**Hand-over after the customer visit**

The customer builds mass spectrometers and biases detectors and ion lenses inside bakeable chambers. They need a weld-in coaxial high-voltage feedthrough: one conductor through the chamber wall, an SHV jack outside and a bare pin inside. They would take 2,000 a year at no more than 70 euros each.

- **Electrical:** 5 kV DC and 5 A, with less than 0.5 W lost. The shield is earthed through the chamber. Power is on only with the plug locked and the chamber below 1e-4 mbar. Their rule asks for a surface path of at least 12 mm in air and 4 mm in vacuum.
- **Vacuum:** 1 bar outside, down to 1e-10 mbar inside. Helium leak below 1e-10 mbar l/s. No trapped pockets that empty slowly into the chamber.
- **Heat:** -150 to 450 °C with the plug off, and about 20 full bakes in its life.
- **Loads:** 200 N cable pull in service, one 440 N proof pull without permanent set, and a 27 N push along the contact pin.
- **Chamber:** they weld from the vacuum side into a 12.7 mm hole, flush with the flange's inner face. Nothing may reach more than 25 mm into the chamber from that face. Their push-on contact fits a 2.4 mm pin and needs 7 mm of free length.

**Jack sizes, MIL-STD-348, in mm, depths from the mouth:**

- Barrel 9.60 to 9.70. Two opposed studs 1.90 to 2.06 thick, 10.97 to 11.07 across, far side at 5.18 to 5.28. Groove root 8.79 to 9.04.
- Entry bore 8.33 to 8.46; ground contact bore 8.10 to 8.15, 11 deep.
- Insulator 6.60 outside at most; cavity 4.83 to 4.98, floor at 15.90 to 16.00.
- Pin 1.32 to 1.37, 5.26 to 5.44 long, tip at 4.78 to 5.28; shank behind it 2.06 to 2.11.

## Design

**1. What the brief fixes**

The standard fixes the jack and the flange hole fixes the weld end. What remains is to carry 5 kV between them through a wall that stays tight from -150 to 450 °C.

- Proof pull: 440 N over two studs is 220 N each.
- Push on the pin: 27 N, plus about 4 N of air pressure on the seal, so 31 N towards the chamber.

**2. One ceramic for both jack and vacuum wall**

A plastic jack insulator in front of a separate seal would be easy to make, but PTFE gives out near 260 °C. A glass seal has little margin at 450 °C, where sealing glasses approach their strain point. I use a single alumina tube. Its front is the jack's insulator and its rear is the vacuum barrier.

**3. A thin sleeve between steel and ceramic**

Steel grows about 17 ppm/K and alumina 7. Brazed directly into the body, the two would differ by 10e-6 × 760 K × 6.6 mm = 0.05 mm across the joint after the furnace. The body wall there is 3 mm thick and would not give.

A Kovar sleeve joins them instead. Its wall is (7.26 - 6.6)/2 = 0.33 mm, and 8.5 mm of it is free between the body's socket and the ceramic's land. Bending at each end dies out within about 2.5 × √(3.5 × 0.33) = 2.7 mm, so the length is enough for both.

A whole body in Kovar would also match the ceramic. But sealing alloy costs several times as much as stainless and it rusts, so the price aim keeps it to two small pieces, the sleeve and the cap.

**4. Staying within 25 mm of the flange face**

The sleeve's socket starts 3 mm behind the weld face, at the bottom of an 11 mm counterbore. The pin then ends 49.4 - 26.8 = 22.6 mm inside the chamber. With the socket at the face and the same stack on top, it would reach 25.6 mm and miss the limit.

The counterbore also leaves a weld lip 0.825 mm thick. The lip needs little heat, and the nearest braze sits back from it.

**5. Where the 5 kV goes**

- **Through the ceramic:** the stem is 5.8 mm outside with a 2.6 mm bore, so 1.6 mm of alumina lies between rod and sleeve. 5 kV / 1.6 mm = 3.1 kV/mm on average, and 5 / (1.3 × ln(2.9/1.3)) = 4.8 kV/mm at the bore.
- **Air gaps:** the rod has 0.1 mm of air round it. Left bare, that gap would take at least a quarter of the voltage at switch-on and break down. So the bore is metallised and joined to the cap, and the stem, behind its front land, is metallised and joined to the sleeve. Neither gap then carries voltage.
- **Surfaces:** the cavity wall alone gives 14.15 mm in air. In vacuum, a bare head 8.1 mm across and 4.1 mm long separates sleeve from cap.

**6. Studs that survive the furnace**

Brazing anneals the body. At the barrel's surface the groove is as wide as the stud, so the stud bends from there, with a lever of 0.685 mm to its top. At proof that gives 220 × 0.685 / 0.785 = 192 MPa over the section, and an estimated 310 MPa in the corner at the stud's foot. Annealed 304 yields near 210 MPa and 316LN near 280, so either would take a set in that corner. The standard stops the stud at 2.06 mm, so it can hardly grow. The body is therefore XM-19, which yields near 380 MPa when annealed. It costs more to buy and machine.

**7. A conductor that does not tear its seal**

The rod is brazed in a hub on the cap, so it should shrink nearly as the cap does. Austenitic stainless would shrink about 0.7% more than Kovar from the braze. Ferritic 430 shrinks an estimated 0.16% more, which the hub can follow elastically: at room temperature that is at most 0.0016 × 138 GPa = 220 MPa, against some 340 for Kovar. Kovar would match but would rust at the contact.

The resistance of 430 is acceptable: about 7.7 mΩ, so 25 A² × 0.0077 Ω = 0.19 W.

**8. Four lap joints and no jig**

The price aim asks for one furnace run without fixtures. With the jack's mouth down, each piece stands on the one below: sleeve on the socket's floor, ceramic head on the sleeve's flange, cap on the ceramic's end. The conductor's 45° shoulder stands in a cone in the ceramic, which sets the pin's depth and centres it. When cold, the shoulder is 0.1 mm off the bare ceramic, or 0.07 mm clear of its metallising.

Every joint has its own filler ring. The clearances behind the seals open to the air side, so they are not pockets in the vacuum.

**Making, at 2,000 a year**

- **Body:** turned from bar with a collar, from which studs and groove are milled. The groove has a ball mill's 1.5 mm radius.
- **Sleeve and cap:** turned from Kovar bar and nickel-plated. At this volume drawing dies would be hard to pay back.
- **Insulator:** pressed isostatically, machined green, fired, ground and metallised. Firing strays about 1%, so only the two lands, the shoulder and the cap's seat with its rebate and end are ground. The rest stays as fired, which saves cost.
- **Conductor:** 2.4 mm drawn rod, turned at both ends; the middle stays as drawn.
- **Bought:** four silver-copper rings (72/28, melting at 780 °C). Three are wire of 0.3, 0.35 and 0.4 mm; one is 0.13 mm foil.

**Assembly**

1. Measure body, ceramic and sleeves, and pick the sleeve whose length suits the other two. Clean all pieces. Slip the foil ring, then the sleeve, over the ceramic stem up to its head.
2. Stand the body mouth down and lay the 0.4 mm ring in the socket's chamfer.
3. Lower sleeve and insulator through that ring onto the socket's floor.
4. Lay the 0.35 mm ring in the ceramic's rebate and fit the cap.
5. Lower the conductor onto its seat and add the 0.3 mm ring.
6. Soak at 750 °C to relieve the turned Kovar, braze in vacuum at about 820 °C and cool slowly.
7. Test for leaks and high voltage, and gauge the jack.

**Check against the brief**

Release waits until the cap's floor is put right, a brazed body has passed the proof pull and the cost is worked out.

- **5 kV DC:** 3.1 kV/mm mean in the ceramic; to be tested on every unit.
- **5 A, under 0.5 W:** 0.19 W in the rod; to be tested with both contacts fitted.
- **Surface paths:** met, 14 mm in air against 12 and about 4.6 mm in vacuum against 4.
- **Leak rate and 1e-10 mbar:** to be tested on every unit.
- **No trapped pockets:** to be inspected on every unit. The layout leaves none, provided that the sleeve's filler runs out to a fillet at the flange's rim.
- **-150 to 450 °C:** to be tested on the sealed unit. Kovar's standard rules out its phase change only down to about -80 °C, and 430 loses impact toughness when very cold and after hundreds of hours at 450 °C.
- **20 bakes:** to be tested. The filler in the body's socket yields locally at each full bake, so life is finite.
- **200 N pull:** met, 87 MPa over the stud's section and an estimated 140 MPa at its foot, against 380.
- **440 N proof without set:** to be tested on a brazed body. At nominal size the section sees 192 MPa and the corner at the stud's foot an estimated 310, against 380. The tolerances also allow a 1.96 mm stud in an 8.8 mm groove, which frees the stud to 0.04 mm below the smallest barrel's surface. With that lever of 0.77 mm the section sees 220 × 0.77 / 0.739 = 229 MPa and the corner about 370, barely under that yield, so the corner's stress must also be worked out in detail. The brazing and welding of XM-19 have to be tried too.
- **27 N push:** missed with the thinnest cap allowed. The weakest place is the cap's 0.3 mm floor, at about 190 MPa with air pressure included, against some 340 MPa. But ±0.05 mm each on the cap's height and the cup's depth lets the floor fall to 0.2 mm, and 190 × (0.3/0.2)² = 430 MPa. It needs a closer tolerance of its own, or more thickness.
- **12.7 mm hole:** met, body 12.65 mm. The weld earths the body, and through it the shield.
- **25 mm reach:** met, 22.6 mm.
- **Free pin:** met, 8.3 mm beyond the hub against 7, or 8.0 mm if the filler ring's height is taken off.
- **Jack sizes:** to be tested. All nominal sizes lie within the standard, but with sleeves taken at random the cavity floor's tolerance chain could reach ±0.07 mm against the ±0.05 allowed. Each sleeve is therefore picked to suit its body and ceramic, from lengths measured before the furnace; that keeps the chain within ±0.05 mm and costs some sorting. Every unit is gauged as well.
- **70 euros:** not costed, which has to be done before release. One furnace run, no jig, little Kovar and little grinding serve it; the body's dearer steel and the sorting of sleeves work against it.

Other trade-offs: the vacuum pin is weak sideways and must be supported while it is wired. Rod, cap and sleeve are magnetic, which matters near ion optics. Both points stay open until the customer has been asked whether they can support the pin and place these parts near their lenses. A leaking unit is cut out, not repaired.

design.py (build123d, millimetres) builds the pieces and their assembly, and ends with product, the parts list, where each made piece names the folder of its shop programs. Its other words: joins: how the copies of a body hold; order: each copy with the way it comes from, and how far; stands: false if it is held, hung or bolted down; mounted: what a wall, door or bench holds; part_of: the larger machine; yearly: how many are made in a year; spec: the ratings, loads, sizes and flows of such a product; tolerances: datums, sizes and fits that matter, by piece.

FILE: design.py
"""SHV 5 kV weldable coaxial vacuum feedthrough. Each piece is built along z, from its air-side end."""
from build123d import *


# SHV jack face, MIL-STD-348. Names that end in _AT are distances from the jack's mouth.
BARREL_D = 9.65
STUD_D, STUD_SPAN, STUD_AT = 2.0, 11.02, 4.23
GROOVE_D, GROOVE_R = 8.9, 1.5  # within 8.79 to 9.04 at the general tolerance
ENTRY_D, ENTRY_L = 8.4, 3.0
GROUND_D, GROUND_L, LEAD_IN = 8.12, 11.0, 0.5  # bore for the plug's outer contact
NOSE_D, NOSE_AT, CAVITY_D = 6.4, 1.8, 4.9
CAVITY_AT = 15.95  # floor of the insulator's cavity
PIN_D, PIN_L, PIN_AT = 1.35, 5.35, 5.0  # contact pin
POINT_D, POINT_L = 0.5, 0.8  # its lead-in
SHANK_D = 2.08  # runs on through the cavity's floor

# Body: weld end for a 12.7 mm (half-inch) hole in a flange
BODY_D, BARREL_L, BODY_L = 12.65, 12.9, 26.8
RELIEF_D, RELIEF_L = 11.0, 3.0  # leaves the weld lip
SOCKET_D, SOCKET_L = 7.3, 2.3  # braze seat of the sleeve
SOCKET_CHAMFER = 0.5  # centres the filler ring and leads the sleeve in
PASSAGE_D, PASSAGE_L = 6.7, 12.8  # clears the insulator, from the vacuum end
BORE_D = 6.6  # centres the insulator, in body and sleeve
CORNER_R = 0.2  # turned inside corners

# Brazes
BRAZE_PLAY = 0.04  # on the diameter
BAND_PLAY = 0.1  # on the diameter, with room for the ceramic's metallised bands
PIN_WIRE_D, CAP_WIRE_D = 0.3, 0.35  # filler rings, drawn as they are loaded for the furnace
SOCKET_WIRE_D = 0.4  # the socket's gap opens in the furnace and takes more filler
FOIL_D, FOIL_BORE_D, FOIL_T = 7.9, 6.7, 0.13  # flat filler ring between the sleeve's flange and the head
FILM = 0.04  # metallising and filler that stay there; the rest of the foil fills the lap

# Insulator
HEAD_D, HEAD_AT, HEAD_L = 8.1, 33.5, 4.1
PILOT_PLAY, PILOT_L = 0.03, 1.5  # ground land that centres the nose in the body
WAIST_D, WAIST_AT = 5.8, 18.0  # as fired; its gap is too wide to draw filler along the sleeve
BAND_L = 1.2  # ground land that is brazed in the sleeve
ROD_BORE_D = 2.6  # as fired, with room for its camber
GUIDE_D, GUIDE_L = 2.25, 1.5  # guides the shank; the cone behind it seats the conductor in the furnace
BORE_CHAMFER = 0.5  # keeps the pin's filler out of the bore
REBATE_D, REBATE_L = 6.0, 0.45  # seat of the cap's filler ring, on the air side of its seal
EDGE = 0.1  # broken edges and rounded roots lead in and keep the ceramic from chipping

# Sleeve
SLEEVE_D = SOCKET_D - BRAZE_PLAY
FLANGE_D, FLANGE_L, FLANGE_R = 8.0, 0.5, 0.15

# Cap
CAP_D, CAP_AT, CAP_L = 7.6, 38.1, 1.9
CUP_D, CUP_L = 6.9, 1.6
HUB_D, HUB_L, HUB_BORE_D = 3.2, 1.1, 2.47

# Conductor: takes a 0.094 inch push-on contact in the chamber
ROD_D, LENGTH = 2.4, 49.4
TIP_D, TIP_L = 2.0, 0.9
LIFT = 0.1  # shoulder to seat when cold: 0.03 of metallising, and the rod shrinks 0.07 toward the cap

FLOOR_AT = BODY_L - RELIEF_L
SLEEVE_AT = FLOOR_AT - SOCKET_L
SLEEVE_L = HEAD_AT - FILM - SLEEVE_AT
STEM_L = HEAD_AT - NOSE_AT
CAVITY_L = CAVITY_AT - NOSE_AT
PILOT_D, PILOT_Z = BORE_D - PILOT_PLAY, GROUND_L + LEAD_IN - NOSE_AT
SCREEN_Z = PILOT_Z + PILOT_L + LEAD_IN  # the stem is metallised from here to the head
WAIST_Z = WAIST_AT - NOSE_AT
BAND_D, BAND_Z = BORE_D - BAND_PLAY, STEM_L - BAND_L
SPIGOT_D = CUP_D - BAND_PLAY  # seat of the cap
INSULATOR_L = CAP_AT + CUP_L - NOSE_AT
REBATE_Z = INSULATOR_L - REBATE_L
SEAT_Z = CAVITY_L + GUIDE_L
SHANK_END = NOSE_AT + SEAT_Z + LIFT - (GUIDE_D - SHANK_D) / 2 - PIN_AT
SHOULDER_L = (ROD_D - SHANK_D) / 2  # 45 degrees, like its seat
ROD_L = LENGTH - PIN_AT
CAP_RING_D = SPIGOT_D - 2 * CAP_WIRE_D
UP = (Align.CENTER, Align.CENTER, Align.MIN)


def rim(part, d, z):
    """The circular edge of diameter d at height z."""
    circles = part.edges().filter_by(GeomType.CIRCLE)
    return [e for e in circles if abs(2 * e.radius - d) + abs(e.arc_center.Z - z) < 1e-4]


def make_body():
    """Bayonet barrel, two opposed studs and weld body in one piece."""
    passage_z = BODY_L - PASSAGE_L
    with BuildPart() as body:
        Cylinder(BARREL_D / 2, BARREL_L, align=UP)
        with Locations((0, 0, STUD_AT)):
            Torus(GROOVE_D / 2 + GROOVE_R, GROOVE_R, mode=Mode.SUBTRACT)
            Cylinder(STUD_D / 2, BODY_D, rotation=(0, 90, 0))
        Cylinder(STUD_SPAN / 2, BARREL_L, rotation=(0, 0, 90), align=UP, mode=Mode.INTERSECT)
        with Locations((0, 0, BARREL_L)):
            Cylinder(BODY_D / 2, BODY_L - BARREL_L, align=UP)
        with BuildSketch(Plane.XZ):
            Polygon((0, 0), (ENTRY_D / 2, 0), (ENTRY_D / 2, ENTRY_L), (GROUND_D / 2, ENTRY_L + LEAD_IN),
                    (GROUND_D / 2, GROUND_L), (BORE_D / 2, GROUND_L), (BORE_D / 2, passage_z - LEAD_IN),
                    (PASSAGE_D / 2, passage_z), (PASSAGE_D / 2, BODY_L), (0, BODY_L), align=None)
        revolve(axis=Axis.Z, mode=Mode.SUBTRACT)
        with Locations((0, 0, BODY_L)):
            CounterBoreHole(SOCKET_D / 2, RELIEF_D / 2, RELIEF_L, RELIEF_L + SOCKET_L)
        chamfer(rim(body, SOCKET_D, FLOOR_AT), SOCKET_CHAMFER)
        fillet(rim(body, GROUND_D, GROUND_L) + rim(body, RELIEF_D, FLOOR_AT), CORNER_R)
    return body.part


def make_sleeve():
    """Thin tube that takes up the unequal growth of body and insulator."""
    flange_z = SLEEVE_L - FLANGE_L
    with BuildPart() as sleeve:
        Cylinder(SLEEVE_D / 2, flange_z, align=UP)
        with Locations((0, 0, flange_z)):
            Cylinder(FLANGE_D / 2, FLANGE_L, align=UP)
        Hole(BORE_D / 2)
        fillet(rim(sleeve, FLANGE_D, flange_z), FLANGE_R)
        fillet(rim(sleeve, SLEEVE_D, flange_z), CORNER_R)
        chamfer(rim(sleeve, SLEEVE_D, 0) + rim(sleeve, BORE_D, SLEEVE_L), EDGE)
    return sleeve.part


def make_insulator(stock=0):
    """Alumina tube: jack nose, stem with two lands, bare head and spigot. stock is left on the faces to be ground.
    The bore's metallising joins the cap and the stem's joins the sleeve, so the air gaps beside them carry no voltage."""
    pilot_r, band_r = PILOT_D / 2 + stock, BAND_D / 2 + stock
    shoulder_z, end_z = STEM_L - stock, INSULATOR_L + stock
    with BuildPart() as insulator:
        with BuildSketch(Plane.XZ):
            Polygon((0, 0), (NOSE_D / 2, 0), (NOSE_D / 2, PILOT_Z - LEAD_IN), (pilot_r, PILOT_Z),
                    (pilot_r, PILOT_Z + PILOT_L), (NOSE_D / 2, SCREEN_Z), (NOSE_D / 2, WAIST_Z - LEAD_IN),
                    (WAIST_D / 2, WAIST_Z), (WAIST_D / 2, BAND_Z - LEAD_IN), (band_r, BAND_Z),
                    (band_r, STEM_L), (0, STEM_L), align=None)
        revolve(axis=Axis.Z)
        with Locations((0, 0, shoulder_z)):
            Cylinder(HEAD_D / 2, HEAD_L + stock, align=UP)
        with Locations((0, 0, STEM_L)):
            Cylinder(SPIGOT_D / 2 + stock, REBATE_Z + stock - STEM_L, align=UP)
            Cylinder(REBATE_D / 2 + stock, end_z - STEM_L, align=UP)
        with BuildSketch(Plane.XZ):
            Polygon((0, 0), (CAVITY_D / 2, 0), (CAVITY_D / 2, CAVITY_L), (GUIDE_D / 2, CAVITY_L), (GUIDE_D / 2, SEAT_Z),
                    (ROD_BORE_D / 2, SEAT_Z + (ROD_BORE_D - GUIDE_D) / 2), (ROD_BORE_D / 2, end_z), (0, end_z), align=None)
        revolve(axis=Axis.Z, mode=Mode.SUBTRACT)
        fillet(rim(insulator, CAVITY_D, CAVITY_L), CORNER_R)
        for d, z in (BAND_D, shoulder_z), (SPIGOT_D, STEM_L + HEAD_L), (REBATE_D, REBATE_Z + stock):
            fillet(rim(insulator, d + 2 * stock, z), EDGE)
        chamfer(rim(insulator, NOSE_D, 0) + rim(insulator, HEAD_D, STEM_L + HEAD_L), EDGE)
        chamfer(rim(insulator, HEAD_D, shoulder_z), EDGE + stock)
        chamfer(rim(insulator, ROD_BORE_D, end_z), BORE_CHAMFER + stock)
    return insulator.part


def make_cap():
    """Pierced cup that seals the conductor to the insulator."""
    with BuildPart() as cap:
        Cylinder(CAP_D / 2, CAP_L, align=UP)
        Cylinder(HUB_D / 2, CAP_L + HUB_L, align=UP)
        with Locations(-Plane.XY):
            CounterBoreHole(HUB_BORE_D / 2, CUP_D / 2, CUP_L)
        fillet(rim(cap, CUP_D, CUP_L) + rim(cap, HUB_D, CAP_L), CORNER_R)
        chamfer(rim(cap, CUP_D, 0), EDGE)
    return cap.part


def make_conductor():
    """One rod from the jack's contact pin to the vacuum pin."""
    with BuildPart() as conductor:
        with BuildSketch(Plane.XZ):
            Polygon((0, 0), (POINT_D / 2, 0), (PIN_D / 2, POINT_L), (PIN_D / 2, PIN_L), (SHANK_D / 2, PIN_L),
                    (SHANK_D / 2, SHANK_END), (ROD_D / 2, SHANK_END + SHOULDER_L), (ROD_D / 2, ROD_L - TIP_L),
                    (TIP_D / 2, ROD_L), (0, ROD_L), align=None)
        revolve(axis=Axis.Z)
        fillet(rim(conductor, PIN_D, PIN_L), CORNER_R)
    return conductor.part


def wire_ring(inside_d, wire_d):
    with BuildPart() as ring:
        Torus((inside_d + wire_d) / 2, wire_d / 2)  # one open turn of wire, drawn closed
    return ring.part


def make_socket_ring():
    return wire_ring(SOCKET_D, SOCKET_WIRE_D)


def make_sleeve_ring():
    with BuildPart() as ring:
        Cylinder(FOIL_D / 2, FILM, align=UP)  # the foil after the head has settled on it
        Hole(FOIL_BORE_D / 2)
    return ring.part


def make_cap_ring():
    return wire_ring(CAP_RING_D, CAP_WIRE_D)


def make_pin_ring():
    return wire_ring(ROD_D, PIN_WIRE_D)


AXIS_Z = BODY_D / 2
ALONG_X = (0, 90, 0)

if __name__ == "__main__":
    assembly = Compound(children=[
        Location((0, 0, AXIS_Z), ALONG_X) * make_body(),  # Body-1
        Location((SLEEVE_AT, 0, AXIS_Z), ALONG_X) * make_sleeve(),  # Sleeve-1
        Location((NOSE_AT, 0, AXIS_Z), ALONG_X) * make_insulator(),  # Insulator-1
        Location((CAP_AT, 0, AXIS_Z), ALONG_X) * make_cap(),  # Cap-1
        Location((PIN_AT, 0, AXIS_Z), ALONG_X) * make_conductor(),  # Conductor-1
        Location((FLOOR_AT, 0, AXIS_Z), ALONG_X) * make_socket_ring(),  # Socket braze ring-1
        Location((HEAD_AT - FILM, 0, AXIS_Z), ALONG_X) * make_sleeve_ring(),  # Sleeve braze ring-1
        Location((NOSE_AT + REBATE_Z + CAP_WIRE_D / 2, 0, AXIS_Z), ALONG_X) * make_cap_ring(),  # Cap braze ring-1
        Location((CAP_AT + CAP_L + HUB_L + PIN_WIRE_D / 2, 0, AXIS_Z), ALONG_X) * make_pin_ring(),  # Pin braze ring-1
    ])

KOVAR, ALUMINA = "nickel alloy Kovar", "ceramic Al2O3"
STAINLESS = "stainless steel 430"  # ferritic: from the braze it shrinks only 0.16% more than the cap's hub
BODY_STEEL = "stainless steel XM-19"  # yields near 380 MPa when annealed, which the studs need after the furnace


def preform(size):
    """A ring of vacuum-grade silver-copper eutectic, which melts at 780 C."""
    return {"bought": f"braze preform BVAg-8, {size}", "material": "silver-copper Ag72Cu28", "finish": "silver"}


product = {
    "name": "SHV 5 kV coaxial vacuum feedthrough",
    "yearly": 2000,
    "pieces": {
        "Body": {"folder": "body", "material": BODY_STEEL, "finish": "stainless steel"},
        "Sleeve": {"folder": "sleeve", "material": KOVAR, "finish": "nickel"},
        "Insulator": {"folder": "insulator", "material": ALUMINA, "finish": "white ceramic"},
        "Cap": {"folder": "cap", "material": KOVAR, "finish": "nickel"},
        "Conductor": {"folder": "conductor", "material": STAINLESS, "finish": "stainless steel"},
        "Socket braze ring": preform(f"wire {SOCKET_WIRE_D}, inside {SOCKET_D}"),
        "Sleeve braze ring": preform(f"foil {FOIL_T}, inside {FOIL_BORE_D}, outside {FOIL_D}"),
        "Cap braze ring": preform(f"wire {CAP_WIRE_D}, inside {CAP_RING_D:g}"),
        "Pin braze ring": preform(f"wire {PIN_WIRE_D}, inside {ROD_D}"),
    },
    # Four lap joints, each fed by its ring, brazed in one vacuum furnace run with the jack's mouth down.
    # The sleeve's joint runs on over its flange to a fillet at the rim, so no pocket opens to the chamber.
    # A soak at 750 C relieves the turned Kovar before the filler melts. Every unit is then leak-tested with helium.
    "joins": [
        ["Sleeve-1", "Body-1", "braze"], ["Socket braze ring-1", "Sleeve-1", "braze"],
        ["Insulator-1", "Sleeve-1", "braze"], ["Sleeve braze ring-1", "Sleeve-1", "braze"],
        ["Cap-1", "Insulator-1", "braze"], ["Cap braze ring-1", "Cap-1", "braze"],
        ["Conductor-1", "Cap-1", "braze"], ["Pin braze ring-1", "Conductor-1", "braze"],
    ],
    # Each piece stands on a seat of the one below; the conductor's shoulder sets the pin's depth and centres it.
    "order": [
        {"group": "core", "steps": [{"put": ["Insulator-1"]}, *(
            {"put": [copy], "from": [-1, 0, 0], "travel": LENGTH} for copy in ("Sleeve braze ring-1", "Sleeve-1"))]},
        {"put": ["Body-1"]},
        *({"put": [copy], "from": [1, 0, 0], "travel": LENGTH}
          for copy in ("Socket braze ring-1", "@core", "Cap braze ring-1", "Cap-1", "Conductor-1", "Pin braze ring-1"))],
    "stands": False,
    "mounted": ["Body-1"],  # its lip is welded into the user's flange, which earths it
    "part_of": "vacuum chamber",
    "tolerances": {
        "Body": {"general": "ISO 2768-fH", "datums": [[0, GROOVE_D / 2, 0], [0, BORE_D / 2, GROUND_L + 1]], "features": [
            {"at": [0, BARREL_D / 2, ENTRY_L / 2], "size": [-0.05, 0.05]},
            {"at": [0, BARREL_D / 2, GROUND_L], "size": [-0.05, 0.05]},
            {"at": [STUD_SPAN / 2, 0, STUD_AT], "size": [-0.05, 0.05]},
            *({"at": [side * BARREL_D / 2, STUD_D / 2, STUD_AT], "size": [-0.04, 0.04], "position": 0.06} for side in (1, -1)),
            {"at": [0, ENTRY_D / 2, ENTRY_L / 2], "size": [-0.05, 0.05]},
            {"at": [0, GROUND_D / 2, GROUND_L - 1], "size": [-0.02, 0.03], "ra": 0.8},
            {"at": [0, BORE_D / 2, GROUND_L + 1], "size": "H7"},
            {"at": [0, BODY_D / 2, FLOOR_AT], "size": [-0.02, 0.02]},
            {"at": [0, SOCKET_D / 2, FLOOR_AT - 1], "size": "H8", "position": 0.03},
            {"at": [0, (SOCKET_D + PASSAGE_D) / 4, SLEEVE_AT], "place": 0.02}]},
        "Sleeve": {"general": "ISO 2768-fH", "datums": [[0, (SLEEVE_D + BORE_D) / 4, 0]], "features": [
            {"at": [0, (FLANGE_D + BORE_D) / 4, SLEEVE_L], "place": 0.02},
            {"at": [0, SLEEVE_D / 2, 1], "size": "h8"}, {"at": [0, BORE_D / 2, SLEEVE_L - 1], "size": "H8"}]},
        "Insulator": {"datums": [[0, (CAVITY_D + GUIDE_D) / 4, CAVITY_L], [0, CAVITY_D / 2, 1]], "features": [
            {"at": [0, (BAND_D + HEAD_D) / 4, STEM_L], "place": 0.02},
            {"at": [0, PILOT_D / 2, PILOT_Z + PILOT_L / 2], "size": "h7", "position": 0.02},
            {"at": [0, BAND_D / 2, BAND_Z + BAND_L / 2], "size": "h7"},
            {"at": [0, SPIGOT_D / 2, REBATE_Z - 1], "size": "h7"},
            {"at": [0, NOSE_D / 2, 1], "size": [-0.1, 0.1]}, {"at": [0, CAVITY_D / 2, 1], "size": [-0.05, 0.08]},
            {"at": [0, GUIDE_D / 2, SEAT_Z - 1], "size": [-0.05, 0.05]},
            {"at": [0, ROD_BORE_D / 2, STEM_L], "size": [-0.03, 0.1]}]},
        "Cap": {"general": "ISO 2768-fH", "features": [
            {"at": [0, CUP_D / 2, CUP_L / 2], "size": "H8"}, {"at": [0, HUB_BORE_D / 2, CAP_L], "size": "H7"}]},
        "Conductor": {"general": "ISO 2768-fH", "datums": [[0, 0, 0], [0, ROD_D / 2, ROD_L / 2]], "features": [
            {"at": [0, PIN_D / 2, PIN_L / 2], "size": [-0.03, 0.02], "ra": 0.8},
            {"at": [0, SHANK_D / 2 - EDGE, PIN_L], "place": 0.08},
            {"at": [0, SHANK_D / 2, SHANK_END - 1], "size": [-0.02, 0.03]},
            {"at": [0, ROD_D / 2, ROD_L / 2], "size": "h9"}]},
    },
    "spec": {
        "size": [LENGTH, BODY_D, BODY_D], "grams": 16,
        "mates": [["Body-1", "SHV jack", [0, 0, AXIS_Z], [-1, 0, 0]],
                  ["Body-1", "weld end 12.7", [BODY_L, 0, AXIS_Z], [1, 0, 0]],  # goes into the hole; its play comes off the body
                  ["Conductor-1", "push-on pin 2.4", [LENGTH, 0, AXIS_Z], [1, 0, 0]]],
        "vacuum": ["Body-1", "Sleeve-1", "Insulator-1", "Cap-1", "Conductor-1",
                   "Socket braze ring-1", "Sleeve braze ring-1", "Cap braze ring-1", "Pin braze ring-1"],
        "mbar": 1e-10, "bar": 1, "bake_c": 450, "range_c": [-150, 450], "celsius": [-150, 450],
        "volts": 5000, "amps": 5,  # direct current, with the plug locked and the chamber under 1e-4 mbar
        "loads": [{"on": "Conductor-1", "newtons": 27, "way": [1, 0, 0], "at": [PIN_AT, 0, AXIS_Z]},
                  *({"on": "Body-1", "newtons": 220, "way": [-1, 0, 0], "at": [STUD_AT, 0, AXIS_Z + side * STUD_SPAN / 2]}
                    for side in (1, -1))],  # the coupling's proof pull, shared by the two studs
    },
}
